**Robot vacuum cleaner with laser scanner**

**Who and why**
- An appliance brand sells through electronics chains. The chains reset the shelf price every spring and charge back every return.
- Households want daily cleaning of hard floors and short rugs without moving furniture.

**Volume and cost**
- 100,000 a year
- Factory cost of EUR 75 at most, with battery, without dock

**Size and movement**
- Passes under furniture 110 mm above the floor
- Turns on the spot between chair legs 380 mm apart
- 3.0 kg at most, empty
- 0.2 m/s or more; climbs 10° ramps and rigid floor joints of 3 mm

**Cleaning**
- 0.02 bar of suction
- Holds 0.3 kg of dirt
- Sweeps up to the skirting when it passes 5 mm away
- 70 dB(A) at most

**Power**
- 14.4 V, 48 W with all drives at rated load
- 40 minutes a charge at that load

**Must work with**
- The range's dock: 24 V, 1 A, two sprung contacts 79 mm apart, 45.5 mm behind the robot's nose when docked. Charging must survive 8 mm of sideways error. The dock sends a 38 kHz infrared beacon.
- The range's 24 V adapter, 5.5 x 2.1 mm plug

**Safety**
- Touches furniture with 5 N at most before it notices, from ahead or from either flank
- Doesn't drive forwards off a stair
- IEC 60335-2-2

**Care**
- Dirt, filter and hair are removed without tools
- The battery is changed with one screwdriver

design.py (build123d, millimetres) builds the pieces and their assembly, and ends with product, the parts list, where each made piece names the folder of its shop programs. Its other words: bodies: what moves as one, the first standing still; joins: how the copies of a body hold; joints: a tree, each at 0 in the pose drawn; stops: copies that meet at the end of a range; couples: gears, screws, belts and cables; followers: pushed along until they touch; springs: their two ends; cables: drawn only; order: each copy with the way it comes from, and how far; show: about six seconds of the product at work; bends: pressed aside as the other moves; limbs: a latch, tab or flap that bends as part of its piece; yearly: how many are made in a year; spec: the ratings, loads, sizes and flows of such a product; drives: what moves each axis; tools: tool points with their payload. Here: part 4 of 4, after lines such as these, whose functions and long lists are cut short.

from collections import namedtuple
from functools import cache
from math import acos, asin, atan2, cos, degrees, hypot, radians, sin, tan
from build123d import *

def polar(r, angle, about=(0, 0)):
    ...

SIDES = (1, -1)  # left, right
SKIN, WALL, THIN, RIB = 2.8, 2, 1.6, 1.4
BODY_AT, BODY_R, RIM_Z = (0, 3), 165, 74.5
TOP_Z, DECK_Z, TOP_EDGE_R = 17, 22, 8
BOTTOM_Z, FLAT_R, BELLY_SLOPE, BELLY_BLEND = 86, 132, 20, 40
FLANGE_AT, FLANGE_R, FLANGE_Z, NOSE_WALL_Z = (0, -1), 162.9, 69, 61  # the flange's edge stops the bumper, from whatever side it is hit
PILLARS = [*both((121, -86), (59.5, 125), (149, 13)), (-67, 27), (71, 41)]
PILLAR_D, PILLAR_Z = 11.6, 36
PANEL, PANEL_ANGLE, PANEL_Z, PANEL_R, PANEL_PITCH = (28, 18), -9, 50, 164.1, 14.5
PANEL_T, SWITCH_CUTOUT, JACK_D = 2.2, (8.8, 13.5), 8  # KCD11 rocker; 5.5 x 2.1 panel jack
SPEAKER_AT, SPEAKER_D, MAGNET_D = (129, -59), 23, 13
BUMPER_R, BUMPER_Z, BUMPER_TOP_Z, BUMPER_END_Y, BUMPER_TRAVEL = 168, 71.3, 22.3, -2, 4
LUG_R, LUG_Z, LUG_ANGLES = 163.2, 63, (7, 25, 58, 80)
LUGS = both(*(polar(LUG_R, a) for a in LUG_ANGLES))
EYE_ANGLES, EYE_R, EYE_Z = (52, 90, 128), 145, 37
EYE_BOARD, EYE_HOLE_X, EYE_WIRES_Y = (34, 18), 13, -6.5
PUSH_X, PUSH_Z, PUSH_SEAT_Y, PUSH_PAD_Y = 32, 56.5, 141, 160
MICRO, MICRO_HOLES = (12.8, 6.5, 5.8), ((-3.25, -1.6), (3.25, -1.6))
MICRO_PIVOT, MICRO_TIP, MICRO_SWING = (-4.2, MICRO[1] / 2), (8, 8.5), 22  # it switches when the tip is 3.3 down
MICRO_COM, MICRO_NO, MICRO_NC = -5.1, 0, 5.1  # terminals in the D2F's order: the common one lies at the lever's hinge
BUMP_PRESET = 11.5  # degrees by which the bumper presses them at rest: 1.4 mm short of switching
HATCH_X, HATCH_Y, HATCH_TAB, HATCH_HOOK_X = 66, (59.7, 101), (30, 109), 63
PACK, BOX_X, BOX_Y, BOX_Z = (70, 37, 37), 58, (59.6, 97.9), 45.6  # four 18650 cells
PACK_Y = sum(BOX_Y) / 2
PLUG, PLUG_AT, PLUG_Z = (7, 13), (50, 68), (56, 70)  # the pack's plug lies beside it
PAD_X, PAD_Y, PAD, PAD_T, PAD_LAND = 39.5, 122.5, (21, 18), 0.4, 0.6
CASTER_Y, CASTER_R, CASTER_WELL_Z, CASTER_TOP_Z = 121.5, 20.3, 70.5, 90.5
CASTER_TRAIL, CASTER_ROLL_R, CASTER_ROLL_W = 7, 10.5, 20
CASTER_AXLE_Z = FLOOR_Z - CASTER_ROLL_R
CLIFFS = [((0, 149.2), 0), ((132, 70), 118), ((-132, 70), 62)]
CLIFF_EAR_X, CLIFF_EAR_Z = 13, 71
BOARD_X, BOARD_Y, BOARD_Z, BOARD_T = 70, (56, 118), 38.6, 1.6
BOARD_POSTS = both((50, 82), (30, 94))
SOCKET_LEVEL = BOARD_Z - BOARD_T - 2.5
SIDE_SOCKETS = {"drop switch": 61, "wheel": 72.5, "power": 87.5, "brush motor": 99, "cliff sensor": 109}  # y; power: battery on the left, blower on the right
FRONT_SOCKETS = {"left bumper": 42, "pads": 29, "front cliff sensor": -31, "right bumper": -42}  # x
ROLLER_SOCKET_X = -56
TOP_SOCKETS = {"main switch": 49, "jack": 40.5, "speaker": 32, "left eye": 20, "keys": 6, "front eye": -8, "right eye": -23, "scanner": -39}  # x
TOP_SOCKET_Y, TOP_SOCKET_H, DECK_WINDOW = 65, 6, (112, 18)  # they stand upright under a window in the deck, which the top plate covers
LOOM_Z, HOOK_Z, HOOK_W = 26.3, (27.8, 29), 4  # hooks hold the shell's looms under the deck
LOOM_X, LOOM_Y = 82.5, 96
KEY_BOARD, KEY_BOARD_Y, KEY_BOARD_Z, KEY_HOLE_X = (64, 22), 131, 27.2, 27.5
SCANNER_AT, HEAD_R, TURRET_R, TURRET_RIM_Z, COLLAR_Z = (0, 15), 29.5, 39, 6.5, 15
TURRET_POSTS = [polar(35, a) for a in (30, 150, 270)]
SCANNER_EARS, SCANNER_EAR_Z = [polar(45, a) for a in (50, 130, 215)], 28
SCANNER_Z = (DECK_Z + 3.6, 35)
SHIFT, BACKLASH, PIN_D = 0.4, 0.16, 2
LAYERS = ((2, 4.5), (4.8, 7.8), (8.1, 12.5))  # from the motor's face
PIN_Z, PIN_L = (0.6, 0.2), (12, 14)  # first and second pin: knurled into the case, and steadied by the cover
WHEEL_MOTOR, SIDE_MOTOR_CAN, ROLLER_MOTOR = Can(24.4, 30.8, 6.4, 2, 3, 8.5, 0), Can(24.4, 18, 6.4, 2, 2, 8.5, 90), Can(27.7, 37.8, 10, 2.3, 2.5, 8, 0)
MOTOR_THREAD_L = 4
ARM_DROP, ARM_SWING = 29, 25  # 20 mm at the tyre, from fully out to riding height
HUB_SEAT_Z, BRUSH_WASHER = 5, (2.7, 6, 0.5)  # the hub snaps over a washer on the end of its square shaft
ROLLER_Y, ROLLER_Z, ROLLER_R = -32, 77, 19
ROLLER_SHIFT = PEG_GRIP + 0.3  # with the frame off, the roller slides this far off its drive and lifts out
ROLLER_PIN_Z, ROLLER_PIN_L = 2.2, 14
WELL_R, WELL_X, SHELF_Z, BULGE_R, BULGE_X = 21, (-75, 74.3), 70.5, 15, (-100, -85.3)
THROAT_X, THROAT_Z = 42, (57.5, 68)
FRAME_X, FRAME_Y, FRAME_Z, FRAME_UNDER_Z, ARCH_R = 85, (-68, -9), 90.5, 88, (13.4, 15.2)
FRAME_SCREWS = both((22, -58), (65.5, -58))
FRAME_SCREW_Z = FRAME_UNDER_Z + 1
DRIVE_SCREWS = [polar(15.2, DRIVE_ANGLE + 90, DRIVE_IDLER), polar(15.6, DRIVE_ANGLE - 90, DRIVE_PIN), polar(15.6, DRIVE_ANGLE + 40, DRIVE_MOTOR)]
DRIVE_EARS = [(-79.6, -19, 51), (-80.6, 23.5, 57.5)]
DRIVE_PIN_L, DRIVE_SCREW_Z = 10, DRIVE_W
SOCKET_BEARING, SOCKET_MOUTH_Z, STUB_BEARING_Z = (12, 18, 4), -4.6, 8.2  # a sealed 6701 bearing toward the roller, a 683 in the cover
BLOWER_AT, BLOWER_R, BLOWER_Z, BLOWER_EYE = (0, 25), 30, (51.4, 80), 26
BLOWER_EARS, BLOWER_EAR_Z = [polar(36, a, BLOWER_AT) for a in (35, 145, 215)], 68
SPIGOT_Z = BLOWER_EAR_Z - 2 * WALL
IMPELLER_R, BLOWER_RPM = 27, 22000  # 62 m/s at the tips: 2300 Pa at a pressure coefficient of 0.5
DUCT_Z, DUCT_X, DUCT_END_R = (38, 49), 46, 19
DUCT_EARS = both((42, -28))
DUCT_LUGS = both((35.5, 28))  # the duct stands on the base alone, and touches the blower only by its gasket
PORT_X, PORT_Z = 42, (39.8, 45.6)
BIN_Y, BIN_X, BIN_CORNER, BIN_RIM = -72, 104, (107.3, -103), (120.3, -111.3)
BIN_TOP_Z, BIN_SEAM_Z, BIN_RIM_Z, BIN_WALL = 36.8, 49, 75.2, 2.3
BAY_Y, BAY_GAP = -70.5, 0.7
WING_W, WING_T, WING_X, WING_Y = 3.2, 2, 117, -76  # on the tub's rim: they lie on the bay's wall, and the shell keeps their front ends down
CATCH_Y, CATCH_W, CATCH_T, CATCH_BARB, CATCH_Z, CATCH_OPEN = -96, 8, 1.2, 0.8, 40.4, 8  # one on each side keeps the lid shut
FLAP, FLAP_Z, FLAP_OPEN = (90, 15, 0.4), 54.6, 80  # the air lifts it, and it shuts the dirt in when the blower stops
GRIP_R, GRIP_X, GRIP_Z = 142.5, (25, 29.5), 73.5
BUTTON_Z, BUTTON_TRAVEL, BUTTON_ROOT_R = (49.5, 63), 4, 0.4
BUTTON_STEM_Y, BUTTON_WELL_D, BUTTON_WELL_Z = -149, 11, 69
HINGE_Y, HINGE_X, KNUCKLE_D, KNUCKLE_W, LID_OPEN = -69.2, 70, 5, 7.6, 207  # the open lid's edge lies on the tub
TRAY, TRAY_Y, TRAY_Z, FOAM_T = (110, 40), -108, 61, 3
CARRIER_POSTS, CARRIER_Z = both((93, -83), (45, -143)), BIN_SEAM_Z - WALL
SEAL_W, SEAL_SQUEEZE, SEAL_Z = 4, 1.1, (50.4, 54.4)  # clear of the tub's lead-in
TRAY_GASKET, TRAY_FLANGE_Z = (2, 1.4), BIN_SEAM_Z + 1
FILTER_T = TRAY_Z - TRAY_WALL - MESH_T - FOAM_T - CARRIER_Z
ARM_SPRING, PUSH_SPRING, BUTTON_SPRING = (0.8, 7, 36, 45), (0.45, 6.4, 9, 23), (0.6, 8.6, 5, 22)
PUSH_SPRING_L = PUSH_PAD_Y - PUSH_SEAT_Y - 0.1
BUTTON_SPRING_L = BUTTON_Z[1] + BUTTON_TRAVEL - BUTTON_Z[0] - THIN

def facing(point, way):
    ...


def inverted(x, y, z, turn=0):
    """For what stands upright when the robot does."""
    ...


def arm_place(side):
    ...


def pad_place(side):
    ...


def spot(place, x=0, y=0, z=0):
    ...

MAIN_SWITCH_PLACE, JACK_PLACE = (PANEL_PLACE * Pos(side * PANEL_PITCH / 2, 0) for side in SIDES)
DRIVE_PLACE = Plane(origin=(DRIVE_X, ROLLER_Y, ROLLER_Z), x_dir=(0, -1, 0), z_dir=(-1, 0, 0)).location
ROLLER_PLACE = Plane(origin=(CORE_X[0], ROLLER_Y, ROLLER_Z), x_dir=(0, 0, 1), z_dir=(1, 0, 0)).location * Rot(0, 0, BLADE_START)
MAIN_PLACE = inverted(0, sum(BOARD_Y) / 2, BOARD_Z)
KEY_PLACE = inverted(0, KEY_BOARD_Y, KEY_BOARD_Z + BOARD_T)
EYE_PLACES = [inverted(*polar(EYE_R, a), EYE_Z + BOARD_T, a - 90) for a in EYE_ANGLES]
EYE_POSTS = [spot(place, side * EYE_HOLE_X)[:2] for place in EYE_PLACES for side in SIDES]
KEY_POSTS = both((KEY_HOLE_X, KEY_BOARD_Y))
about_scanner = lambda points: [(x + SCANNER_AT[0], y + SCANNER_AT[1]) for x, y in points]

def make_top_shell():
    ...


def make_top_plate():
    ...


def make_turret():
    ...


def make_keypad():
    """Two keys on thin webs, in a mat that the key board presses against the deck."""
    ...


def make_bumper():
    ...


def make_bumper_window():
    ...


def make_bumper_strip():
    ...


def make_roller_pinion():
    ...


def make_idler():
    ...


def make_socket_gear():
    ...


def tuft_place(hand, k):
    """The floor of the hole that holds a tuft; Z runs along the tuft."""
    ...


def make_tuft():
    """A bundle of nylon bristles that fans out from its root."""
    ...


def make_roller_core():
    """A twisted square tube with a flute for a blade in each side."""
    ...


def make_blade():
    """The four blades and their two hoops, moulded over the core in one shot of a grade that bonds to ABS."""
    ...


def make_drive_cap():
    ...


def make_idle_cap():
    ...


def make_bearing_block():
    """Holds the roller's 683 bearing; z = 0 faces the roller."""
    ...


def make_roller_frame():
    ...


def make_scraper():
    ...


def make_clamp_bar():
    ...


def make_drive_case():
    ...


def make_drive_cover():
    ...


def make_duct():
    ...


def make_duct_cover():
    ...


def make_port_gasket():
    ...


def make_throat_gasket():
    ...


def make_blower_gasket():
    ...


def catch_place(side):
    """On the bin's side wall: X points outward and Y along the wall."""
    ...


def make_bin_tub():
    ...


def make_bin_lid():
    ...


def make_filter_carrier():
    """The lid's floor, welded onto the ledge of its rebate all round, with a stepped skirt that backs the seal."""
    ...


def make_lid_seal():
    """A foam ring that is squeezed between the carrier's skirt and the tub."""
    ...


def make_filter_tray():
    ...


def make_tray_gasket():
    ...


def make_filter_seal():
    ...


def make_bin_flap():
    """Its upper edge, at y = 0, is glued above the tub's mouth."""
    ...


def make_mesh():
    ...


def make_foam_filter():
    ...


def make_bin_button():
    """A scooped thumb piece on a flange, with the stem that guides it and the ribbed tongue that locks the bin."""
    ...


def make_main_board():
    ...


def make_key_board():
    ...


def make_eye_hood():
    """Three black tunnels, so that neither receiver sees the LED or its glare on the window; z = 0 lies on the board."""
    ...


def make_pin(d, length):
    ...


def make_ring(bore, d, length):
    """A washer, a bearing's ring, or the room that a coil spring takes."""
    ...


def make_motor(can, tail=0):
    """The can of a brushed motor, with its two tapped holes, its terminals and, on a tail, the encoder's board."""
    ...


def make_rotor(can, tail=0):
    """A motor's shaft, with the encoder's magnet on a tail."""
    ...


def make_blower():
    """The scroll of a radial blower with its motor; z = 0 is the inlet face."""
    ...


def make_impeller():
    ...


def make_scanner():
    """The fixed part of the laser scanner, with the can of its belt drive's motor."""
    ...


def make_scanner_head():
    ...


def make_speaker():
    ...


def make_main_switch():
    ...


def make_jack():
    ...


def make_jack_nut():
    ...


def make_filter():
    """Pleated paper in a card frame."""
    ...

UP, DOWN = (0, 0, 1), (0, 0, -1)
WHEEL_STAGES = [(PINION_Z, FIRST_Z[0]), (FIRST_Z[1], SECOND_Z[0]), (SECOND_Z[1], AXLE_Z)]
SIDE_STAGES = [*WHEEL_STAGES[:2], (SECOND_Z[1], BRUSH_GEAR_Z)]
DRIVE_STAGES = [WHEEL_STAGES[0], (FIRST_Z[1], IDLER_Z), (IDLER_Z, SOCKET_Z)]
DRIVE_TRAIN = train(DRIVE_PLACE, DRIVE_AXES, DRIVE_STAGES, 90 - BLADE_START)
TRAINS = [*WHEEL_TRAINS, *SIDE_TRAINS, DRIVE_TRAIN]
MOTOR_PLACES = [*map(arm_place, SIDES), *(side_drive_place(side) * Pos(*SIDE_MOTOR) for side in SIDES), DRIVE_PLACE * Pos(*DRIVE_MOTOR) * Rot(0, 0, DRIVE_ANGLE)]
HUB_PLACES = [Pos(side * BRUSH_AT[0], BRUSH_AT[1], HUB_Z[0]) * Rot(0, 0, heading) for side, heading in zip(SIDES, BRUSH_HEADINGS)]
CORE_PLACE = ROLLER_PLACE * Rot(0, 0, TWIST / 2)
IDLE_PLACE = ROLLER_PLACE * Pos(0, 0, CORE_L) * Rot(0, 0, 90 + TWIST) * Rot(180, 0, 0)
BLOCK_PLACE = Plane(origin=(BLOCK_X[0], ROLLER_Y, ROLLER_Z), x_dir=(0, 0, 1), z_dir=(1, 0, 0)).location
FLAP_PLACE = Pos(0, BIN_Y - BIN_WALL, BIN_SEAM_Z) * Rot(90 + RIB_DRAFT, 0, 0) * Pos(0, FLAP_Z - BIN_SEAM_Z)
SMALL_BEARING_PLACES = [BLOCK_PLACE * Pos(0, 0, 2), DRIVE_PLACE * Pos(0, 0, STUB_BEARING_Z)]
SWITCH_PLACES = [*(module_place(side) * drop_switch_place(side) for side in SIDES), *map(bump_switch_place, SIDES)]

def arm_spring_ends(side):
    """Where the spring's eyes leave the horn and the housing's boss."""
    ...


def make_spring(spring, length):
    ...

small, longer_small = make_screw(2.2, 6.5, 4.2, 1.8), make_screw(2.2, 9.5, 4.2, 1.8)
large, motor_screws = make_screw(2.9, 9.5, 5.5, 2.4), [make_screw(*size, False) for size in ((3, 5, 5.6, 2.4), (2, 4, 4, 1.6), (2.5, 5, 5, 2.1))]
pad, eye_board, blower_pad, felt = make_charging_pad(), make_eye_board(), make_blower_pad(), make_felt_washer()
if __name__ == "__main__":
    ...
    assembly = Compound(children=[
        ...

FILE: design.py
        *[place * tuft_place(side, k) * make_tuft() for side, place in zip(SIDES, HUB_PLACES) for k in range(3)],  # Tuft
        *[place * Pos(0, 0, HUB_SEAT_Z) * make_ring(*BRUSH_WASHER) for place in HUB_PLACES],  # Brush washer
        *[place * Pos(0, 0, HUB_SEAT_Z + BRUSH_WASHER[2]) * small for place in HUB_PLACES],  # Brush screw

        DRIVE_PLACE * make_drive_case(),  # Drive case-1
        DRIVE_PLACE * make_drive_cover(),  # Drive cover-1
        *[DRIVE_PLACE * Pos(*at, DRIVE_SCREW_Z) * small for at in DRIVE_SCREWS],  # Drive cover screw
        *[inverted(x, y, z - 2.36) * large for x, y, z in DRIVE_EARS],  # Drive screw
        MOTOR_PLACES[4] * make_motor(ROLLER_MOTOR),  # Roller motor-1
        DRIVE_TRAIN[0] * make_rotor(ROLLER_MOTOR),  # Roller rotor-1
        *[MOTOR_PLACES[4] * Pos(0, side * ROLLER_MOTOR.screw_r, THIN) * motor_screws[2] for side in SIDES],  # Roller motor screw
        DRIVE_TRAIN[0] * make_roller_pinion(),  # Roller pinion-1
        DRIVE_TRAIN[2] * make_idler(),  # Idler-1
        DRIVE_TRAIN[3] * make_socket_gear(),  # Socket gear-1
        *[gear * Pos(0, 0, PIN_Z[0]) * make_pin(PIN_D, DRIVE_PIN_L) for gear in DRIVE_TRAIN[1:3]],  # Drive pin
        DRIVE_PLACE * Pos(0, 0, -SOCKET_BEARING[2]) * make_ring(SOCKET_BEARING[0], 14.8, SOCKET_BEARING[2]),  # Socket bearing inner ring-1
        DRIVE_PLACE * Pos(0, 0, -SOCKET_BEARING[2]) * make_ring(15.2, *SOCKET_BEARING[1:]),  # Socket bearing outer ring-1
        CORE_PLACE * make_roller_core(),  # Roller core-1
        CORE_PLACE * make_blade(),  # Blade-1
        ROLLER_PLACE * make_drive_cap(),  # Drive cap-1
        IDLE_PLACE * make_idle_cap(),  # Idle cap-1
        IDLE_PLACE * Pos(0, 0, ROLLER_PIN_Z - ROLLER_PIN_L) * make_pin(3, ROLLER_PIN_L),  # Roller pin-1
        BLOCK_PLACE * make_bearing_block(),  # Bearing block-1
        *[place * make_ring(3, 4.3, 3) for place in SMALL_BEARING_PLACES],  # Roller bearing inner ring
        *[place * make_ring(4.7, 7, 3) for place in SMALL_BEARING_PLACES],  # Roller bearing outer ring
        Location() * make_roller_frame(),  # Roller frame-1
        Location() * make_scraper(),  # Scraper-1
        Location() * make_clamp_bar(),  # Clamp bar-1
        *[Pos(*at, FRAME_SCREW_Z) * small for at in FRAME_SCREWS],  # Scraper screw

        *[place * blower_pad for at in BLOWER_EARS for place in (Pos(*at, BLOWER_EAR_Z), inverted(*at, BLOWER_EAR_Z - WALL))],  # Blower pad
        Pos(*BLOWER_AT, BLOWER_Z[0]) * make_blower(),  # Blower-1
        Pos(*BLOWER_AT, BLOWER_Z[0]) * make_impeller(),  # Impeller-1
        *[inverted(*at, SPIGOT_Z) * make_ring(3.2, 7, 0.5) for at in BLOWER_EARS],  # Blower washer
        *[inverted(*at, SPIGOT_Z - 0.5) * small for at in BLOWER_EARS],  # Blower screw
        Pos(*BLOWER_AT, DUCT_Z[1]) * make_blower_gasket(),  # Blower gasket-1
        Location() * make_duct(),  # Duct-1
        Location() * make_duct_cover(),  # Duct cover-1
        *[inverted(*at, DUCT_Z[1] - THIN) * small for at in DUCT_EARS + DUCT_LUGS],  # Duct screw
        Plane.XZ.location * Pos(0, sum(PORT_Z) / 2, -BAY_Y) * make_port_gasket(),  # Port gasket-1
        Plane.XZ.location * Pos(0, sum(THROAT_Z) / 2, -BAY_Y) * make_throat_gasket(),  # Throat gasket-1
        MAIN_PLACE * make_main_board(),  # Main board-1
        *[inverted(*at, BOARD_Z - BOARD_T) * small for at in BOARD_POSTS],  # Board screw

        Location() * make_bumper(),  # Bumper-1
        Location() * make_bumper_window(),  # Bumper window-1
        Location() * make_bumper_strip(),  # Bumper strip-1
        *[Pos(*at, BUMPER_Z + THIN) * small for at in LUGS],  # Strip screw
        *[facing((side * PUSH_X, PUSH_SEAT_Y + 0.1, PUSH_Z), (0, 1, 0)) * make_spring(PUSH_SPRING, PUSH_SPRING_L) for side in SIDES],  # Bumper spring

        Location() * make_top_shell(),  # Top shell-1
        Pos(0, 0, TOP_Z) * make_top_plate(),  # Top plate-1
        *[Pos(*at, PILLAR_Z + WALL) * large for at in PILLARS],  # Body screw
        Pos(*SCANNER_AT) * make_turret(),  # Turret-1
        *[Pos(*at, COLLAR_Z + WALL) * large for at in about_scanner(TURRET_POSTS)],  # Turret screw
        Pos(*SCANNER_AT) * make_scanner(),  # Scanner-1
        Pos(*SCANNER_AT) * make_scanner_head(),  # Scanner head-1
        *[Pos(*at, SCANNER_EAR_Z + THIN) * small for at in about_scanner(SCANNER_EARS)],  # Scanner screw
        Pos(0, KEY_BOARD_Y, DECK_Z) * make_keypad(),  # Keypad-1
        KEY_PLACE * make_key_board(),  # Key board-1
        *[Pos(*at, KEY_BOARD_Z + BOARD_T) * small for at in KEY_POSTS],  # Key board screw
        *[place * Pos(0, 0, BOARD_T) * make_eye_hood() for place in EYE_PLACES],  # Eye hood
        *[place * eye_board for place in EYE_PLACES],  # Eye board
        *[Pos(*at, EYE_Z + BOARD_T) * small for at in EYE_POSTS],  # Eye board screw
        inverted(*SPEAKER_AT, DECK_Z + 7) * make_speaker(),  # Speaker-1
        MAIN_SWITCH_PLACE * make_main_switch(),  # Main switch-1
        JACK_PLACE * make_jack(),  # Jack-1
        JACK_PLACE * Pos(0, 0, -PANEL_T - 2) * make_jack_nut(),  # Jack nut-1

        Location() * make_bin_tub(),  # Bin tub-1
        FLAP_PLACE * make_bin_flap(),  # Bin flap-1
        Location() * make_bin_lid(),  # Bin lid-1
        *[facing((side * (HINGE_X - 8), HINGE_Y, BIN_SEAM_Z), (side, 0, 0)) * make_pin(2, 16) for side in SIDES],  # Hinge pin
        Location() * make_filter_carrier(),  # Filter carrier-1
        Pos(0, 0, SEAL_Z[0]) * make_lid_seal(),  # Lid seal-1
        Location() * make_filter_tray(),  # Filter tray-1
        Pos(0, TRAY_Y, TRAY_FLANGE_Z - TRAY_GASKET[1]) * make_tray_gasket(),  # Tray gasket-1
        Pos(0, TRAY_Y, CARRIER_Z + FILTER_T + FOAM_T) * make_mesh(),  # Mesh-1
        Pos(0, TRAY_Y, CARRIER_Z + FILTER_T) * make_foam_filter(),  # Foam filter-1
        Pos(0, TRAY_Y, CARRIER_Z) * make_filter(),  # Filter-1
        Pos(0, TRAY_Y, CARRIER_Z) * make_filter_seal(),  # Filter seal-1
        Location() * make_bin_button(),  # Bin button-1
        Pos(0, BUTTON_STEM_Y, BUTTON_Z[0] + THIN) * make_spring(BUTTON_SPRING, BUTTON_SPRING_L),  # Button spring-1
        Pos(0, BUTTON_STEM_Y, BUTTON_WELL_Z + 0.05) * make_ring(3.2, 7, 0.5),  # Button washer-1
        Pos(0, BUTTON_STEM_Y, BUTTON_WELL_Z + 0.55) * large,  # Button screw-1
    ])


# ---------------------------------------------------------------- product

BLACK, WHITE, BLUE, SMOKE, GEAR = "#1c1a1b plastic", "#f3efe8 plastic", "#1fa6d8 plastic", "#5c5751 plastic", "#ece8dc plastic"
HANDS = ("left", "right")
POM = "acetal (POM)"


def made(material, finish, *names, **more):
    return {name: {"folder": name.lower().replace(" ", "_"), "material": material, "finish": finish, **more} for name in names}


def bought(what, *names, **more):
    return {name: {"bought": what, **more} for name in names}


def copies(name, first, last=None):
    return [f"{name}-{k}" for k in (range(first, last + 1) if last else range(1, first + 1))]


def ones(k, *names):
    return [f"{name}-{k}" for name in names]


def share(name, k, each):
    """The k-th lot of a piece's copies."""
    return copies(name, each * (k - 1) + 1, each * k)


def hinge(name, on, place, z=0, **more):
    return {"name": name, "type": "hinge", "on": on, "moves": name, "at": spot(place, z=z), "axis": tuple(place.z_axis.direction), **more}


def put(names, way=None, travel=40, **more):
    return {"put": [names] if isinstance(names, str) else names, **({"from": way, "travel": travel} if way else {}), **more}


def group(name, *steps):
    return {"group": name, "steps": list(steps)}


def motor_holes(can):
    pitch = {2: 0.4, 2.5: 0.45, 3: 0.5}[can.screw]
    return [{"male": False, "d": can.screw, "pitch": pitch, "from": [0, side * can.screw_r, 0], "to": [0, side * can.screw_r, -MOTOR_THREAD_L]} for side in SIDES]


pieces = {
    **made("ABS", BLACK, "Bumper strip", "Turret", "Left inner housing", "Left outer housing", "Right inner housing", "Right outer housing", "Wheel",
           "Clamp bar", "Duct", "Duct cover", "Eye hood"),
    **made("PA6-GF30", BLACK, "Left arm case", "Right arm case"),
    **made(POM, BLACK, "Arm cover", "Side case", "Side cover", "Drive case", "Drive cover"),
    **made("ABS V0", BLACK, "Base", "Hatch"),
    **made("ABS", WHITE, "Top shell", "Bumper"),
    **made("ABS", BLUE, "Roller core", "Drive cap", "Idle cap", "Roller frame", "Filter tray", "Bin button"),
    **made("PC", SMOKE, "Bin tub", "Bin lid"),
    **made("PC", "#160d10 plastic", "Bumper window"),
    **made("PC", WHITE, "Top plate"), **made("PC", BLUE, "Filter carrier"),
    **made(POM, BLUE, "Caster cup", "Bearing block"),
    **made("PA6", BLACK, "Caster roller"), **made("stainless steel 304", "steel", "Caster stem"),
    **made(POM, GEAR, "Pinion", "Roller pinion", "Second gear", "Idler", "Caster thimble"),
    **made("PA6", GEAR, "First gear", "Axle gear", "Brush gear", "Socket gear"),
    **made("TPU", BLUE, "Left brush hub", "Right brush hub"),
    **made("rubber NR", "#55504b rubber", "Tyre"),
    **made("TPE", "#38342f rubber", "Blade"),
    **made("rubber EPDM", "#38342f rubber", "Scraper", "Blower pad", "Port gasket", "Throat gasket", "Bin flap"),
    **made("silicone", "light grey rubber", "Keypad"),
    **made("foam", "dark grey foam", "Battery pad", "Blower gasket", "Tray gasket", "Lid seal", "Filter seal", "Foam filter"),
    **made("felt", "dark grey felt", "Felt washer"),
    **made("fabric", "white fabric", "Mesh"),
    **made("PET", "#242120 plastic", "Rating label"),
    **made("PET", "#9c8f84 plastic", "Warning label"),
    **made("brass C260", "nickel", "Charging pad", set=True),
    **made("spring steel", "steel", "Arm spring", "Bumper spring", "Button spring"),
    **made("FR4", "green", "Main board", "Key board", "Eye board"),
    **bought("TAPPING 2.2x6.5", "Hatch screw", "Brush screw", "Drive cover screw", "Board screw", "Strip screw", "Key board screw", "Eye board screw", "Duct screw",
             "Scanner screw", "Blower screw", "Cliff sensor screw", "Side cover screw", "Caster screw"),
    **bought("TAPPING 2.2x6.5", "Scraper screw", finish="blackened steel"),
    **bought("TAPPING 2.2x9.5", "Housing screw", "Arm screw", "Side drive screw"),
    **bought("TAPPING 1.8x10", "Switch screw"),
    **bought("TAPPING 2.9x9.5", "Module screw", "Wheel screw", "Drive screw", "Body screw", "Turret screw", "Button screw"),
    # Motor screws have a locking patch
    **bought("ISO7045 M3x5", "Wheel motor screw"), **bought("ISO7045 M2x4", "Side motor screw"), **bought("ISO7045 M2.5x5", "Roller motor screw"),
    **bought("ISO7089 M3", "Blower washer", "Button washer"),
    **bought("washer 2.7 x 6 x 0.5", "Brush washer", finish="steel", material="stainless steel 304", grams=0.09),
    **bought("knurled pin 2 x 10, one end plain", "Drive pin", finish="steel", material="stainless steel 420", grams=0.25),
    **bought("knurled pin 2 x 12, one end plain", "Gear pin", finish="steel", material="stainless steel 420", grams=0.3),
    **bought("knurled pin 2 x 14, one end plain", "Second gear pin", finish="steel", material="stainless steel 420", grams=0.35),
    **bought("knurled pin 3 x 14, one end plain", "Roller pin", finish="steel", material="stainless steel 304", grams=0.8),
    **bought("knurled pin 2 x 16", "Hinge pin", finish="steel", material="stainless steel 304", grams=0.4),
    **bought("knurled pin 3 x 26, plain in the middle", "Caster axle", finish="steel", material="stainless steel 304", grams=1.4),
    **bought("BEARING 688", "Wheel bearing inner ring", "Wheel bearing outer ring"),
    **bought("BEARING 683", "Roller bearing inner ring", "Roller bearing outer ring"),
    **bought("sealed ball bearing 6701-2RS, 12 x 18 x 4", "Socket bearing inner ring", "Socket bearing outer ring", finish="steel", material="steel", grams=1.5),
    **bought(unit := "DC motor 370, 12 V 4 W 5000 rpm, with knurled shaft and Hall encoder", "Wheel motor", finish="steel", material="steel", grams=57,
             threads=motor_holes(WHEEL_MOTOR)),
    **bought(unit, "Wheel rotor", finish="steel", material="steel", grams=2.5),
    **bought(unit := "DC motor 320, 12 V 1.5 W 7000 rpm, with knurled shaft", "Side motor", finish="steel", material="steel", grams=28.5,
             threads=motor_holes(SIDE_MOTOR_CAN)),
    **bought(unit, "Side rotor", finish="steel", material="steel", grams=0.5),
    **bought(unit := "DC motor 385, 12 V 10 W 11000 rpm, with knurled shaft", "Roller motor", finish="steel", material="steel", grams=75,
             threads=motor_holes(ROLLER_MOTOR)),
    **bought(unit, "Roller rotor", finish="steel", material="steel", grams=1),
    **bought(unit := "brushless motor with radial blower 60 mm, 14.4 V 25 W 22000 rpm, with driver and speed signal", "Blower", finish=BLACK, material="PBT-GF30",
             grams=125),
    **bought(unit, "Impeller", finish=GEAR, material="PBT-GF30", grams=25),
    **bought(unit := "laser distance scanner 360 degrees, 5 V 2 W 300 rpm, with motor and belt", "Scanner", finish=BLACK, material="ABS", grams=125),
    **bought(unit, "Scanner head", finish=BLACK, material="ABS", grams=55),
    **bought(unit := "lever microswitch 30 V 0.1 A", "Microswitch", finish=BLACK, material="PBT-GF30", grams=0.7),
    **bought(unit, "Switch lever", finish="steel", material="stainless spring steel 301", grams=0.15),
    **bought(unit := "lever microswitch 30 V 0.1 A, with long lever", "Bumper switch", finish=BLACK, material="PBT-GF30", grams=0.7),
    **bought(unit, "Bumper switch lever", finish="steel", material="stainless spring steel 301", grams=0.22),
    **bought("lithium-ion battery pack 4S1P 18650, 14.4 V 2.6 Ah 10 A, with protection and thermistor, in a flame-retardant wrap", "Battery",
             finish="#2f6fbd plastic", material="PVC", grams=200),
    **bought("in-line plug and socket, 3 poles, 10 A", "Battery plug", finish=WHITE, material="PA6 V0", grams=2),
    **bought("infrared cliff sensor 3.3 V 0.05 W, with window and a lead of its own for the LED", "Cliff sensor", finish="#4a443c plastic", material="PC", grams=3),
    **bought("speaker 23 mm, 8 ohm 1 W", "Speaker", finish="steel", material="steel", grams=6),
    **bought("rocker switch KCD11, 30 V 6 A", "Main switch", finish=BLACK, material="PA6", grams=2),
    **bought("JACK 5.5x2.1", "Jack"),
    **bought("panel nut M8x1", "Jack nut", finish="nickel", material="brass", grams=0.9,
             threads=[{"male": False, "d": JACK_D, "pitch": 1, "from": [0, 0, 0], "to": [0, 0, 2]}]),
    **bought("nylon bristle tuft 3 x 62", "Tuft", finish="#0e0d0d plastic", material="PA6", grams=0.5, flexible=True),
    **bought("pleated HEPA filter 103 x 33 x 9", "Filter", finish="white paper", material="card", grams=8),
}

bodies = {"frame": ["Base-1"]}
joints, couples, drives, stops, springs, followers, joins, steps = [], [], [], [], [], [], [], []


def geared(name, on, k, gears, stages, members, motor, rated, peak, rpm):
    """One drive: motor, two gears between and the output, each a body on its own hinge."""
    names = [f"{name} motor", f"{name} first gear", f"{name} second gear", name]
    pinion = "Roller pinion-1" if name == "roller" else f"Pinion-{k}"
    members = [[pinion, motor[1]], [f"First gear-{k}"], *members]
    for body, place, parts in zip(names, gears, members):
        bodies[body] = parts
        joints.append(hinge(body, on, place, LAYERS[1][0]))
    for i, (driver, driven) in enumerate(stages):
        couples.append({"follows": names[i], "drive": names[i + 1], "ratio": -driven / driver, "between": [members[i][0], members[i + 1][0]]})
    drives.append({"joint": name, "by": motor, "rated": rated, "peak": peak, "speed": 6 * rpm})
    joins.append([pinion, motor[1], "press"])

for k, (side, hand) in enumerate(zip(SIDES, HANDS), 1):
    arm, out, inward = f"{hand} arm", (side, 0, 0), (-side, 0, 0)
    case, inner, outer, hub = (f"{hand.title()} {name}-1" for name in ("arm case", "inner housing", "outer housing", "brush hub"))
    motor, bearing = ones(k, "Wheel motor", "Wheel rotor"), ones(k, "Wheel bearing inner ring", "Wheel bearing outer ring")
    arm_pins, side_pins = (ones(n, "Gear pin", "Second gear pin") for n in (k, k + 2))
    bodies[arm] = [case, *ones(k, "Arm cover", "Wheel motor"), bearing[1], *share("Arm screw", k, 4), *share("Wheel motor screw", k, 2), *arm_pins]
    joins += [*([pin, case, "press"] for pin in arm_pins), *([pin, f"Side case-{k}", "press"] for pin in side_pins)]
    joints.append({**hinge(arm, "frame", arm_place(side)), "axis": (1, 0, 0), "range": [0, ARM_SWING]})
    stops += [{"joint": arm, "at": at, "between": [f"Arm cover-{k}", outer]} for at in (0, ARM_SWING)]
    springs.append({"copy": f"Arm spring-{k}", "from": [arm, tuple(arm_spring_ends(side)[0])], "to": ["frame", tuple(arm_spring_ends(side)[1])]})
    geared(f"{hand} wheel", arm, k, TRAINS[k - 1], WHEEL_STAGES, [[f"Second gear-{k}"], [*ones(k, "Axle gear", "Wheel", "Tyre", "Wheel screw"), bearing[0]]], motor,
           0.1, 0.4, 80)
    for name, lever, place, cam, preset in ((f"{hand} drop switch", f"Switch lever-{k}", SWITCH_PLACES[k - 1], case, 0),
                                            (f"{hand} bumper switch", f"Bumper switch lever-{k}", SWITCH_PLACES[k + 1], "Bumper-1", BUMP_PRESET)):
        bodies[name] = [lever]
        joints.append(hinge(name, "frame", place * Pos(*MICRO_PIVOT), range=[preset - MICRO_SWING, preset]))
        followers.append({"joint": name, "between": [lever, cam], "toward": 1})
    joins += [[bearing[1], case, "press"], [bearing[0], f"Axle gear-{k}", "press"], [f"Tyre-{k}", f"Wheel-{k}", "press"]]
    joins.append([f"Charging pad-{k}", "Base-1", "stake"])
    steps += [
        group(f"{hand} tyre", put(f"Wheel-{k}"), put(f"Tyre-{k}", inward)),
        group(arm, put(case), put(bearing, inward), put(motor, inward, 60), put(share("Wheel motor screw", k, 2), out), put(f"Pinion-{k}", out),
            put(arm_pins, out), put(f"First gear-{k}", out), put(f"Second gear-{k}", out), put(f"Axle gear-{k}", out), put(f"Arm cover-{k}", out),
            put(share("Arm screw", k, 4), out), put(f"@{hand} tyre", inward, 60), put(f"Wheel screw-{k}", inward)),
        group(f"{hand} module", put(outer), put(ones(k, "Microswitch", "Switch lever"), inward), put(f"Switch screw-{k}", inward), put(f"@{arm}", inward, 80),
              put(f"Arm spring-{k}", inward, 70), put(inner, inward, 70), put(share("Housing screw", k, 3), inward)),
    ]
    tufts, side_motor = share("Tuft", k, 3), ones(k, "Side motor", "Side rotor")
    geared(f"{hand} brush", "frame", k + 2, TRAINS[k + 1], SIDE_STAGES, [[f"Second gear-{k + 2}"], [*ones(k, "Brush gear", "Brush washer", "Brush screw"), hub, *tufts]],
           side_motor, 0.03, 0.12, 145)
    joins += [[tuft, hub, "press"] for tuft in tufts]  # each is driven in with a wire staple
    joins += [[f"Felt washer-{k}", "Base-1", "glue"], [hub, f"Brush washer-{k}", "snap"]]
    steps += [
        group(f"{hand} side drive", put(f"Side case-{k}"), put(side_motor, DOWN), put(share("Side motor screw", k, 2), UP), put(f"Pinion-{k + 2}", UP),
            put(side_pins, UP), put(f"First gear-{k + 2}", UP), put(f"Second gear-{k + 2}", UP), put(f"Brush gear-{k}", UP),
            put(f"Side cover-{k}", UP), put(share("Side cover screw", k, 2), UP)),
        group(f"{hand} brush", put(hub), *[put(tuft, tuple((HUB_PLACES[k - 1] * tuft_place(side, i)).z_axis.direction), 20) for i, tuft in enumerate(tufts)]),
    ]

socket_bearing, idle_bearing, stub_bearing = (ones(k, f"{name} bearing inner ring", f"{name} bearing outer ring")
                                              for name, k in (("Socket", 1), ("Roller", 1), ("Roller", 2)))
geared("roller", "frame", 5, DRIVE_TRAIN, DRIVE_STAGES,
       [["Idler-1"], [*ones(1, "Socket gear", "Roller core", "Drive cap", "Idle cap", "Roller pin", "Blade"), socket_bearing[0], idle_bearing[0], stub_bearing[0]]],
       ones(1, "Roller motor", "Roller rotor"), 0.06, 0.12, 1100)
bodies.update({
    "blower": ["Impeller-1"], "scanner": ["Scanner head-1"],
    "caster": ones(1, "Caster cup", "Caster axle", "Caster stem"), "caster roller": ["Caster roller-1"],
    "bumper": [*ones(1, "Bumper", "Bumper window", "Bumper strip"), *copies("Strip screw", 8)],
    "bin": ones(1, "Bin tub", "Bin flap", "Button spring"), "bin button": ones(1, "Bin button", "Button washer", "Button screw"),
    "bin lid": [*ones(1, "Bin lid", "Filter carrier", "Lid seal", "Filter tray", "Tray gasket", "Mesh", "Foam filter", "Filter", "Filter seal"),
                *copies("Hinge pin", 2)],
})
BIN_OUT = 200
joints += [
    hinge("blower", "frame", Pos(*BLOWER_AT, BLOWER_EAR_Z)), hinge("scanner", "frame", Pos(*SCANNER_AT, SCANNER_Z[0])),
    hinge("caster", "frame", Pos(0, CASTER_Y, CASTER_WELL_Z)), hinge("caster roller", "caster", facing((CASTER_TRAIL, CASTER_Y, CASTER_AXLE_Z), (0, 1, 0))),
    # A knock from the side also shifts the bumper sideways, up the flanks of its windows, and trips that side's switch alone
    {"name": "bumper", "type": "slide", "on": "frame", "moves": "bumper", "at": (0, LUG_R, FLANGE_Z), "axis": (0, -1, 0), "range": [0, BUMPER_TRAVEL]},
    {"name": "bin", "type": "slide", "on": "frame", "moves": "bin", "at": (0, BIN_Y, BIN_SEAM_Z), "axis": (0, -1, 0), "range": [0, BIN_OUT], "comes_out": True,
     "after": {"bin button": BUTTON_TRAVEL}, "holds_by": ["Bin button-1", "Top shell-1"]},
    {"name": "bin button", "type": "slide", "on": "bin", "moves": "bin button", "at": (0, BUTTON_STEM_Y, BUTTON_Z[1]), "axis": UP, "range": [0, BUTTON_TRAVEL]},
    hinge("bin lid", "bin", facing((0, HINGE_Y, BIN_SEAM_Z), (1, 0, 0)), range=[0, LID_OPEN], holds_by=["Bin lid-1", "Bin tub-1"],
          after={"bin button": BUTTON_TRAVEL, "bin": BIN_OUT, "left catch": CATCH_OPEN, "right catch": CATCH_OPEN},
          lifted=True),
]
limbs = [{"name": "flap", "of": "Bin flap-1", "box": [[-FLAP[0], THROAT_Z[0] - FLAP_Z - 0.2, -1], [FLAP[0], FLAP[1] + 1, 1]],
          "at": spot(FLAP_PLACE, 0, THROAT_Z[0] - FLAP_Z - 0.2, FLAP[2]), "axis": (1, 0, 0), "range": [0, FLAP_OPEN]}]
for side, hand in zip(SIDES, HANDS):
    x, y, z = root = spot(catch_place(side), WING_W - CATCH_T / 2, 0, BIN_SEAM_Z)
    limbs.append({"name": f"{hand} catch", "of": "Bin tub-1", "box": [[x - 4, y - CATCH_W, BIN_TOP_Z - 1], [x + 4, y + CATCH_W, z - 0.1]], "at": root,
                  "axis": tuple(-catch_place(side).y_axis.direction), "range": [0, CATCH_OPEN]})
drives += [{"joint": "blower", "by": ["Blower-1", "Impeller-1"], "rated": 0.0075, "peak": 0.01, "speed": 6 * BLOWER_RPM},
           {"joint": "scanner", "by": ["Scanner-1", "Scanner head-1"], "rated": 0.004, "peak": 0.012, "speed": 6 * 300}]
stops += [*({"joint": "bumper", "at": at, "between": ["Bumper-1", "Base-1"]} for at in (0, BUMPER_TRAVEL)),
          {"joint": "bin button", "at": 0, "between": ["Button washer-1", "Bin tub-1"]},
          {"joint": "bin button", "at": BUTTON_TRAVEL, "between": ["Bin button-1", "Bin tub-1"]},
          *({"joint": "bin lid", "at": at, "between": ["Bin lid-1", "Bin tub-1"]} for at in (0, LID_OPEN))]
springs += [*({"copy": f"Bumper spring-{k}", "from": ["frame", (side * PUSH_X, PUSH_SEAT_Y + 0.1, PUSH_Z)], "to": ["bumper", (side * PUSH_X, PUSH_PAD_Y, PUSH_Z)]}
              for k, side in enumerate(SIDES, 1)),
            {"copy": "Button spring-1", "from": ["bin button", (0, BUTTON_STEM_Y, BUTTON_Z[0] + THIN)],
             "to": ["bin", (0, BUTTON_STEM_Y, BUTTON_Z[1] + BUTTON_TRAVEL)]}]
GLUED = [("Rating label", "Base"), ("Warning label", "Hatch"), ("Battery pad", "Hatch"), ("Top plate", "Top shell"), ("Bumper window", "Bumper"),
    ("Speaker", "Top shell"), ("Drive cap", "Roller core"), ("Idle cap", "Roller core"), ("Port gasket", "Duct"), ("Throat gasket", "Base"),
    ("Blower gasket", "Duct"), ("Lid seal", "Filter carrier"), ("Mesh", "Filter tray"), ("Tray gasket", "Filter tray"), ("Filter seal", "Filter"),
    ("Bin flap", "Bin tub")]
PRESSED = [("Caster axle", "Caster cup"), ("Roller pin", "Idle cap"), ("Roller bearing inner ring", "Roller pin"), ("Roller bearing outer ring", "Bearing block"),
           ("Socket bearing inner ring", "Socket gear"), ("Socket bearing outer ring", "Drive case"), ("Caster stem", "Caster cup"), ("Filter seal", "Filter tray")]
joins += [
    *[[f"{a}-1", f"{b}-1", "glue"] for a, b in GLUED], *[[f"{a}-1", f"{b}-1", "press"] for a, b in PRESSED],
    ["Blade-1", "Roller core-1", "overmould"], [stub_bearing[1], "Drive cover-1", "press"],
    *[[pin, "Drive case-1", "press"] for pin in copies("Drive pin", 2)],
    *[[pin, "Bin lid-1", "press"] for pin in copies("Hinge pin", 2)],
    ["Duct cover-1", "Duct-1", "weld"], ["Filter carrier-1", "Bin lid-1", "weld"],  # ultrasonic
    ["Roller frame-1", "Base-1", "snap"], ["Main switch-1", "Top shell-1", "snap"], ["Filter tray-1", "Filter carrier-1", "snap"],
]

LEFT, RIGHT, FRONT, REAR = (1, 0, 0), (-1, 0, 0), (0, 1, 0), (0, -1, 0)
outward = lambda angle, way=1: (*polar(way, angle), 0)
steps += [
    group("drive cover", put("Drive cover-1"), put(stub_bearing, LEFT)),
    group("roller drive", put("Drive case-1"), put(socket_bearing, LEFT), put(ones(1, "Roller motor", "Roller rotor"), LEFT), put(copies("Roller motor screw", 2), RIGHT),
        put("Roller pinion-1", RIGHT), put(copies("Drive pin", 2), RIGHT), put("First gear-5", RIGHT), put("Idler-1", RIGHT), put("Socket gear-1", RIGHT),
        put("@drive cover", RIGHT), put(copies("Drive cover screw", 3), RIGHT)),
    group("roller", put("Roller core-1"), put("Blade-1", in_place="poured"), put("Drive cap-1", RIGHT), put("Idle cap-1", LEFT),
        put("Roller pin-1", LEFT), put(idle_bearing, LEFT), put("Bearing block-1", LEFT)),
    group("roller frame", put("Roller frame-1"), put("Scraper-1", DOWN), put("Clamp bar-1", DOWN), put(copies("Scraper screw", 4), UP)),
    group("caster", put("Caster cup-1"), put("Caster roller-1", UP), put("Caster axle-1", FRONT)),
    group("duct", put("Duct-1"), put("Duct cover-1", DOWN), put("Port gasket-1", REAR), put("Blower gasket-1", UP)),
    group("hatch", put("Hatch-1"), put("Battery pad-1", DOWN), put("Warning label-1", UP)),
    group("bumper", put("Bumper-1"), put("Bumper window-1", FRONT), put(copies("Bumper spring", 2), REAR)),
    group("top", put("Top shell-1"), put("Turret-1", DOWN), put(copies("Turret screw", 3), UP),
        put(ones(1, "Scanner", "Scanner head"), UP, 80), put(copies("Scanner screw", 3), UP), put("Keypad-1", UP), put("Key board-1", UP),
        put(copies("Key board screw", 2), UP), put(copies("Eye hood", 3), UP), put(copies("Eye board", 3), UP), put(copies("Eye board screw", 6), UP),
        put("Speaker-1", UP, 60), put("Main switch-1", outward(PANEL_ANGLE)), put("Jack-1", outward(PANEL_ANGLE)), put("Jack nut-1", outward(PANEL_ANGLE, -1), 15)),
    group("pleats", put("Filter-1"), put("Filter seal-1", DOWN)),
    group("filter", put("Filter tray-1"), put("Tray gasket-1", DOWN), put("Mesh-1", DOWN), put("Foam filter-1", DOWN), put("@pleats", DOWN)),
    group("lid", put("Bin lid-1"), put("Filter carrier-1", UP), put("Lid seal-1", UP), put("@filter", UP)),
    group("bin", put("Bin tub-1"), put("Bin flap-1", path=[(0, -6, 0), (0, 0, -40)]),
          put("Button spring-1", DOWN), put("Bin button-1", DOWN), put("Button washer-1", UP), put("Button screw-1", UP),
          put("@lid", DOWN), put("Hinge pin-1", LEFT), put("Hinge pin-2", RIGHT)),
    put("Base-1"), put(copies("Charging pad", 2), tuple(pad_place(1).z_axis.direction), 15), put(copies("Cliff sensor", 3), DOWN, 60),
    put(copies("Cliff sensor screw", 3), DOWN, 60),
    put("@caster", UP), put("Caster stem-1", DOWN), put("Caster thimble-1", DOWN), put(copies("Caster screw", 2), DOWN),
    put("Throat gasket-1", REAR),
    put("@left side drive", DOWN, 60), put("@right side drive", DOWN, 60), put(copies("Side drive screw", 6), DOWN),
    *[put(ones(k, "Bumper switch", "Bumper switch lever"), DOWN) for k in (1, 2)], put(copies("Switch screw", 3, 4), DOWN),
    put("@left module", DOWN, 90), put("@right module", DOWN, 90), put(copies("Module screw", 6), DOWN, 60),
    put("@roller drive", DOWN, 70), put(copies("Drive screw", 2), DOWN),
    put(copies("Blower pad", 6)[::2], DOWN), put(ones(1, "Blower", "Impeller"), DOWN, 60), put(copies("Blower pad", 6)[1::2], DOWN),
    put(copies("Blower washer", 3), DOWN), put(copies("Blower screw", 3), DOWN),
    put("@duct", DOWN), put(copies("Duct screw", 4), DOWN),
    put("Main board-1", DOWN), put(copies("Board screw", 4), DOWN),
    put("@bumper", DOWN, 60), put("Bumper strip-1", UP), put(copies("Strip screw", 8), UP),
    put("@bin", REAR, BIN_OUT),
    put("@top", DOWN, 70), put(copies("Body screw", 8), UP, 70),
    put("Top plate-1", DOWN),  # after the shell's looms have been plugged in through the deck's window
    put("Battery-1", UP, 50), put("Battery plug-1", UP), put("@hatch", UP, 30, turn={"at": (0, HATCH_Y[0], BOTTOM_Z), "axis": LEFT, "angle": 35}),
    put(copies("Hatch screw", 2), UP), put("Rating label-1", UP),
    put("@roller", path=[(ROLLER_SHIFT, 0, 0), (0, 0, 45)]), put("@roller frame", UP, 40, turn={"at": (0, FRAME_Y[1], BOTTOM_Z), "axis": RIGHT, "angle": 40}),
    put(copies("Felt washer", 2), UP), put(copies("Brush washer", 2), UP), put(copies("Brush screw", 2), UP), put("@left brush", UP), put("@right brush", UP),
]


CORE_COLOURS = ("red", "black", "yellow", "white", "blue", "green")


def lead(d, colour, corners, start="frame"):
    """One core in straight runs between corners, each rounded to a radius of 3.3 diameters or more."""
    corners = [Vector(corner) for corner in corners]
    ways = [(b - a).normalized() for a, b in zip(corners, corners[1:])]
    through = [(corners[0], ways[0])]
    for corner, before, after in zip(corners[1:], ways, ways[1:]):
        reach = max(3.3 * d, 3.6) * tan(radians(before.get_angle(after) / 2))
        through += [(corner - before * reach, before), (corner + after * reach, after)]
    through.append((corners[-1], ways[-1]))
    return {"d": d, "finish": f"{colour} plastic", "through": [[start if k == 0 else "frame", tuple(at), tuple(way)] for k, (at, way) in enumerate(through)]}


def loom(cores, d, *corners, tags=None, start="frame"):
    """A round bundle of cores; with tags, each core begins on a terminal of its own."""
    corners = [Vector(corner) for corner in corners]
    ways = [(b - a).normalized() for a, b in zip(corners, corners[1:])]
    leads = []
    for k, colour in enumerate(CORE_COLOURS[:cores]):
        aside = Plane((0, 0, 0), z_dir=ways[0]).from_local_coords(polar(d / 2 / sin(radians(180 / cores)), 360 * k / cores))
        points = [tags[k] if tags else corners[0] + aside]
        for corner, before, after in zip(corners[1:], ways, ways[1:] + ways[-1:]):
            aside -= before * aside.dot(before + after) / (1 + before.dot(after))
            points.append(corner + aside)
        leads.append(lead(d, colour, points, start))
    return leads


def pair(d, tags, z, *corners):
    """Two cores that leave their terminals toward the deck and come together at height z."""
    middle = (Vector(tags[0]) + Vector(tags[1])) / 2
    return loom(2, d, middle, (middle.X, middle.Y, z), *corners, tags=tags)


def to_side(side, y, run, depth=0):
    return (side * (BOARD_X + run), y, SOCKET_LEVEL), (side * (BOARD_X - depth), y, SOCKET_LEVEL)


def to_front(name, run, aside=0):
    return (FRONT_SOCKETS[name] + aside, BOARD_Y[1] + run, SOCKET_LEVEL), (FRONT_SOCKETS[name] + aside, BOARD_Y[1], SOCKET_LEVEL)


def to_top(name, aside=0):
    """Under the deck to an upright socket, and down into it."""
    x = TOP_SOCKETS[name] + aside
    return (x, TOP_SOCKET_Y, LOOM_Z - 0.8), (x, TOP_SOCKET_Y, BOARD_Z - BOARD_T - TOP_SOCKET_H)


def leaving(point, z):
    """From a terminal straight toward the deck or the floor."""
    return point, (*point[:2], z)


def motor_tags(place, can):
    return [spot(place, *polar(side * (can.d / 2 - 3.4), can.tag_angle), -can.length - 2.4) for side in SIDES]


# Rails
#   24 V 1 A      dock pads or jack, each through a diode, and a 1.5 A fuse, to the charger chip: 0.8 A, then 16.8 V within 0.7 %, stopped by the thermistor;
#                 it feeds the battery's side of the main switch
#   14.4 V 7 A    battery, 10 A plugs, slow 7 A fuse, and two MOSFETs that the main switch turns on: they cut the battery from every drive
#                 3.3 A with all drives at their rated load, 5.3 A with all at their limits
#   5 V 1.5 A     step-down converter, fed by battery or dock through diodes: scanner
#   3.3 V 0.8 A   regulator: controller, mapping and radio module, gyro, amplifier, encoders, infrared sensors, keys
# Loads, each on a keyed plug of the main board
#   wheel motors, 12 V by PWM, held to 0.53 A (0.4 N m at the wheel): an H-bridge each; Hall encoders on timer inputs; 6 cores
#   side brush motors, held to 0.3 A, and roller motor, held to 1.6 A: an H-bridge each, with a shunt of its own by which a jam is found; 2 cores
#   blower, 1.75 A: 14.4 V, PWM and speed signal; 4 cores.  Scanner: 5 V, a MOSFET for its motor, and data to the mapping module; 5 cores
#   cliff sensors (4 cores) and eyes (5 cores): the receivers are always fed and the LEDs are pulsed, so that daylight is subtracted;
#   each eye also has a 38 kHz receiver for the dock's beacon and the remote control
#   drop and bumper switches (2 cores, on COM and NO), keys (4 cores): controller inputs.  Speaker: amplifier; 2 cores
# The shell's looms lie in its hooks with their plugs out through the deck's window, and are plugged in from above once the shell is screwed down;
# the battery unplugs under its hatch
# Each loom ends at its socket, without its plug
AWG20, AWG24, AWG28 = 1.8, 1.2, 0.9  # over the insulation
pad_tab = lambda side: spot(pad_place(side), side * (2 - PAD[0] / 2), 0, -SKIN - PAD_LAND - PAD_T)
switch_tags = [spot(MAIN_SWITCH_PLACE, side * 1.2, side * 2.6, -14.8) for side in SIDES]
jack_tags = [spot(JACK_PLACE, side * 2, 0, -13.7) for side in SIDES]
speaker_tags = [(*polar(SPEAKER_D / 2, 180 + side * 15, SPEAKER_AT), DECK_Z + 5.5) for side in SIDES]
under_deck = lambda *points: [(x, y, LOOM_Z) for x, y in points]
cables = [
    *loom(3, AWG20, (PACK[0] / 2, PACK_Y + 9, 77), (47, PACK_Y + 9, 78), *leaving((*PLUG_AT, PLUG_Z[1]), 78)[::-1]),
    *loom(3, AWG20, *leaving((*PLUG_AT, PLUG_Z[0]), BOX_Z + 2.3), (47, PACK_Y + 9.5, BOX_Z + 2.3), (BOARD_X + 9, PACK_Y + 11, BOX_Z + 7),
          *to_side(1, SIDE_SOCKETS["power"], 9, 6)),
    *pair(AWG28, switch_tags, 33, (141, -45, 30.5), *under_deck((LOOM_X + 3.5, -50), (LOOM_X + 3.5, 52), (72, TOP_SOCKET_Y)), *to_top("main switch")),
    *pair(AWG24, jack_tags, 37.5, (138, -46, 34), (100, -54, 30), *under_deck((LOOM_X, -52), (LOOM_X, 50), (66, 58), (47, 56)), *to_top("jack", 1)),
    *loom(2, AWG28, speaker_tags[0], (108, SPEAKER_AT[1], 27.5), *under_deck((LOOM_X - 3.5, -58), (LOOM_X - 3.5, 47), (62, 53), (41, 53)), *to_top("speaker"),
          tags=speaker_tags),
    *loom(5, AWG28, (-36, SCANNER_AT[1] + 1, 31), (-43.5, SCANNER_AT[1] + 2, 31), *under_deck((-44, 40)), *to_top("scanner")),
    *loom(4, AWG24, (*polar(18, 160, BLOWER_AT), 73), (-45, 38, 72), (-64, 48, 50), (-78, 72, 46), *to_side(-1, SIDE_SOCKETS["power"], 9, 3)),
    *pair(AWG24, motor_tags(MOTOR_PLACES[4], ROLLER_MOTOR), 28.5, (ROLLER_SOCKET_X, 24, 28.5),
          *[(ROLLER_SOCKET_X, BOARD_Y[0] - run, SOCKET_LEVEL) for run in (12, 0)]),
    lead(AWG24, "black", [*leaving(pad_tab(1), 66), (FRONT_SOCKETS["pads"], 128, 50), *to_front("pads", 10)]),
    lead(AWG24, "red", [*leaving(pad_tab(-1), 50), (0, 130, 50), (FRONT_SOCKETS["pads"] - 3, 126, 47), *to_front("pads", 8, -2)]),
    *loom(4, AWG28, *leaving((*CLIFFS[0][0], CLIFF_EAR_Z - THIN), 52), (-20, 138, 47), *to_front("front cliff sensor", 13)),
    *loom(4, AWG28, *leaving((0, KEY_BOARD_Y, KEY_BOARD_Z + BOARD_T), 33.8), (TOP_SOCKETS["keys"], 118, 33),
          *under_deck((TOP_SOCKETS["keys"], 110), (TOP_SOCKETS["keys"], 76)), *to_top("keys")),
    *loom(5, AWG28, *leaving(spot(EYE_PLACES[1], y=EYE_WIRES_Y, z=BOARD_T), 32.2), (TOP_SOCKETS["front eye"], 118, 32),
          *under_deck((TOP_SOCKETS["front eye"], 110), (TOP_SOCKETS["front eye"], 76)), *to_top("front eye")),
]
for side, hand, eye, motor, switches in zip(SIDES, HANDS, EYE_PLACES[::2], MOTOR_PLACES[2:], zip(SWITCH_PLACES, SWITCH_PLACES[2:])):
    at = lambda x, y, z: (side * x, y, z)
    plug = [spot(arm_place(side), WHEEL_MOTOR.d / 2 - 3.6, side * y, -WHEEL_MOTOR.length - 4.4) for y in (5.5, 16)]
    drop_tags, bump_tags = ([spot(place, x, -MICRO[1] / 2 - 3) for x in (MICRO_NO, MICRO_COM)] for place in switches)
    eye_x = TOP_SOCKETS[f"{hand} eye"]
    cables += [
        *loom(6, AWG28, *plug, at(91, 38, 36), at(89, 56, 32), *to_side(side, SIDE_SOCKETS["wheel"], 16), start=f"{hand} arm"),
        *loom(2, AWG28, drop_tags[0], at(127, -34.5, 55), at(125, -47, 54), at(97, -47, 42), at(96, -15, 26.5), at(95, 25, 26.5), at(83, 50, 34.5),
              *to_side(side, SIDE_SOCKETS["drop switch"], 9), tags=drop_tags[::-side]),
        *loom(2, AWG28, spot(motor, z=-SIDE_MOTOR_CAN.length), *to_side(side, SIDE_SOCKETS["brush motor"], 7), tags=motor_tags(motor, SIDE_MOTOR_CAN)),
        *loom(4, AWG28, *leaving(at(*CLIFFS[1][0], CLIFF_EAR_Z - THIN), 30), at(96, 96, 30), *to_side(side, SIDE_SOCKETS["cliff sensor"], 6)),
        *pair(AWG28, bump_tags, 45, at(68, 135, 45), at(46, 134, 40), *to_front(f"{hand} bumper", 9)),
        *loom(5, AWG28, *leaving(spot(eye, y=EYE_WIRES_Y, z=BOARD_T), LOOM_Z), *under_deck((side * 62, LOOM_Y), (eye_x, LOOM_Y), (eye_x, 76)), *to_top(f"{hand} eye")),
    ]

work = lambda seconds, left, right: {"move": {"left wheel": left, "right wheel": -right, "left brush": 360 * seconds, "right brush": -360 * seconds,
                                              "roller": -720 * seconds, "blower": 1440 * seconds,
                                              "scanner": 540 * seconds, "caster roller": 600 * seconds}}
product = {
    "name": "Robot vacuum cleaner with laser scanner",
    "yearly": 100000,
    "pieces": pieces, "bodies": bodies, "joins": joins, "joints": joints, "couples": couples, "drives": drives, "stops": stops, "springs": springs,
    "followers": followers, "limbs": limbs, "bends": [["Port gasket-1", "Bin lid-1"], ["Throat gasket-1", "Bin tub-1"]], "cables": cables,
    "tools": [{"on": "Bin tub-1", "at": (0, TRAY_Y, GRIP_Z), "payload_kg": 0.3}],  # a full bin
    "order": steps,
    "show": [
        {"move": {"left arm": ARM_SWING, "right arm": ARM_SWING, "caster": -90}, "seconds": 1},
        {**work(2, 540, 540), "seconds": 2, "steady": True},
        {"move": {"bumper": BUMPER_TRAVEL}, "seconds": 0.3},
        {"move": {**work(3.5, 180, 900)["move"], "bumper": 0, "caster": 0}, "seconds": 1.5, "steady": True},
        {"move": {"bin button": BUTTON_TRAVEL}, "seconds": 0.3},
        {"move": {"bin": 80}, "seconds": 1},
    ],
    "spec": {
        "size": [None, 2 * BODY_R, None], "volts": 14.4, "watts": 48,
        "grams": 2700,
        "flows": [{"of": "air", "bar": 0.02, "in": (0, ROLLER_Y - WELL_R - 4, sum(THROAT_Z) / 2), "out": (40, BLOWER_AT[1] - BLOWER_R + 11, BLOWER_Z[0] + 9),
                   "open": {"flap": FLAP_OPEN}}],
    },
}
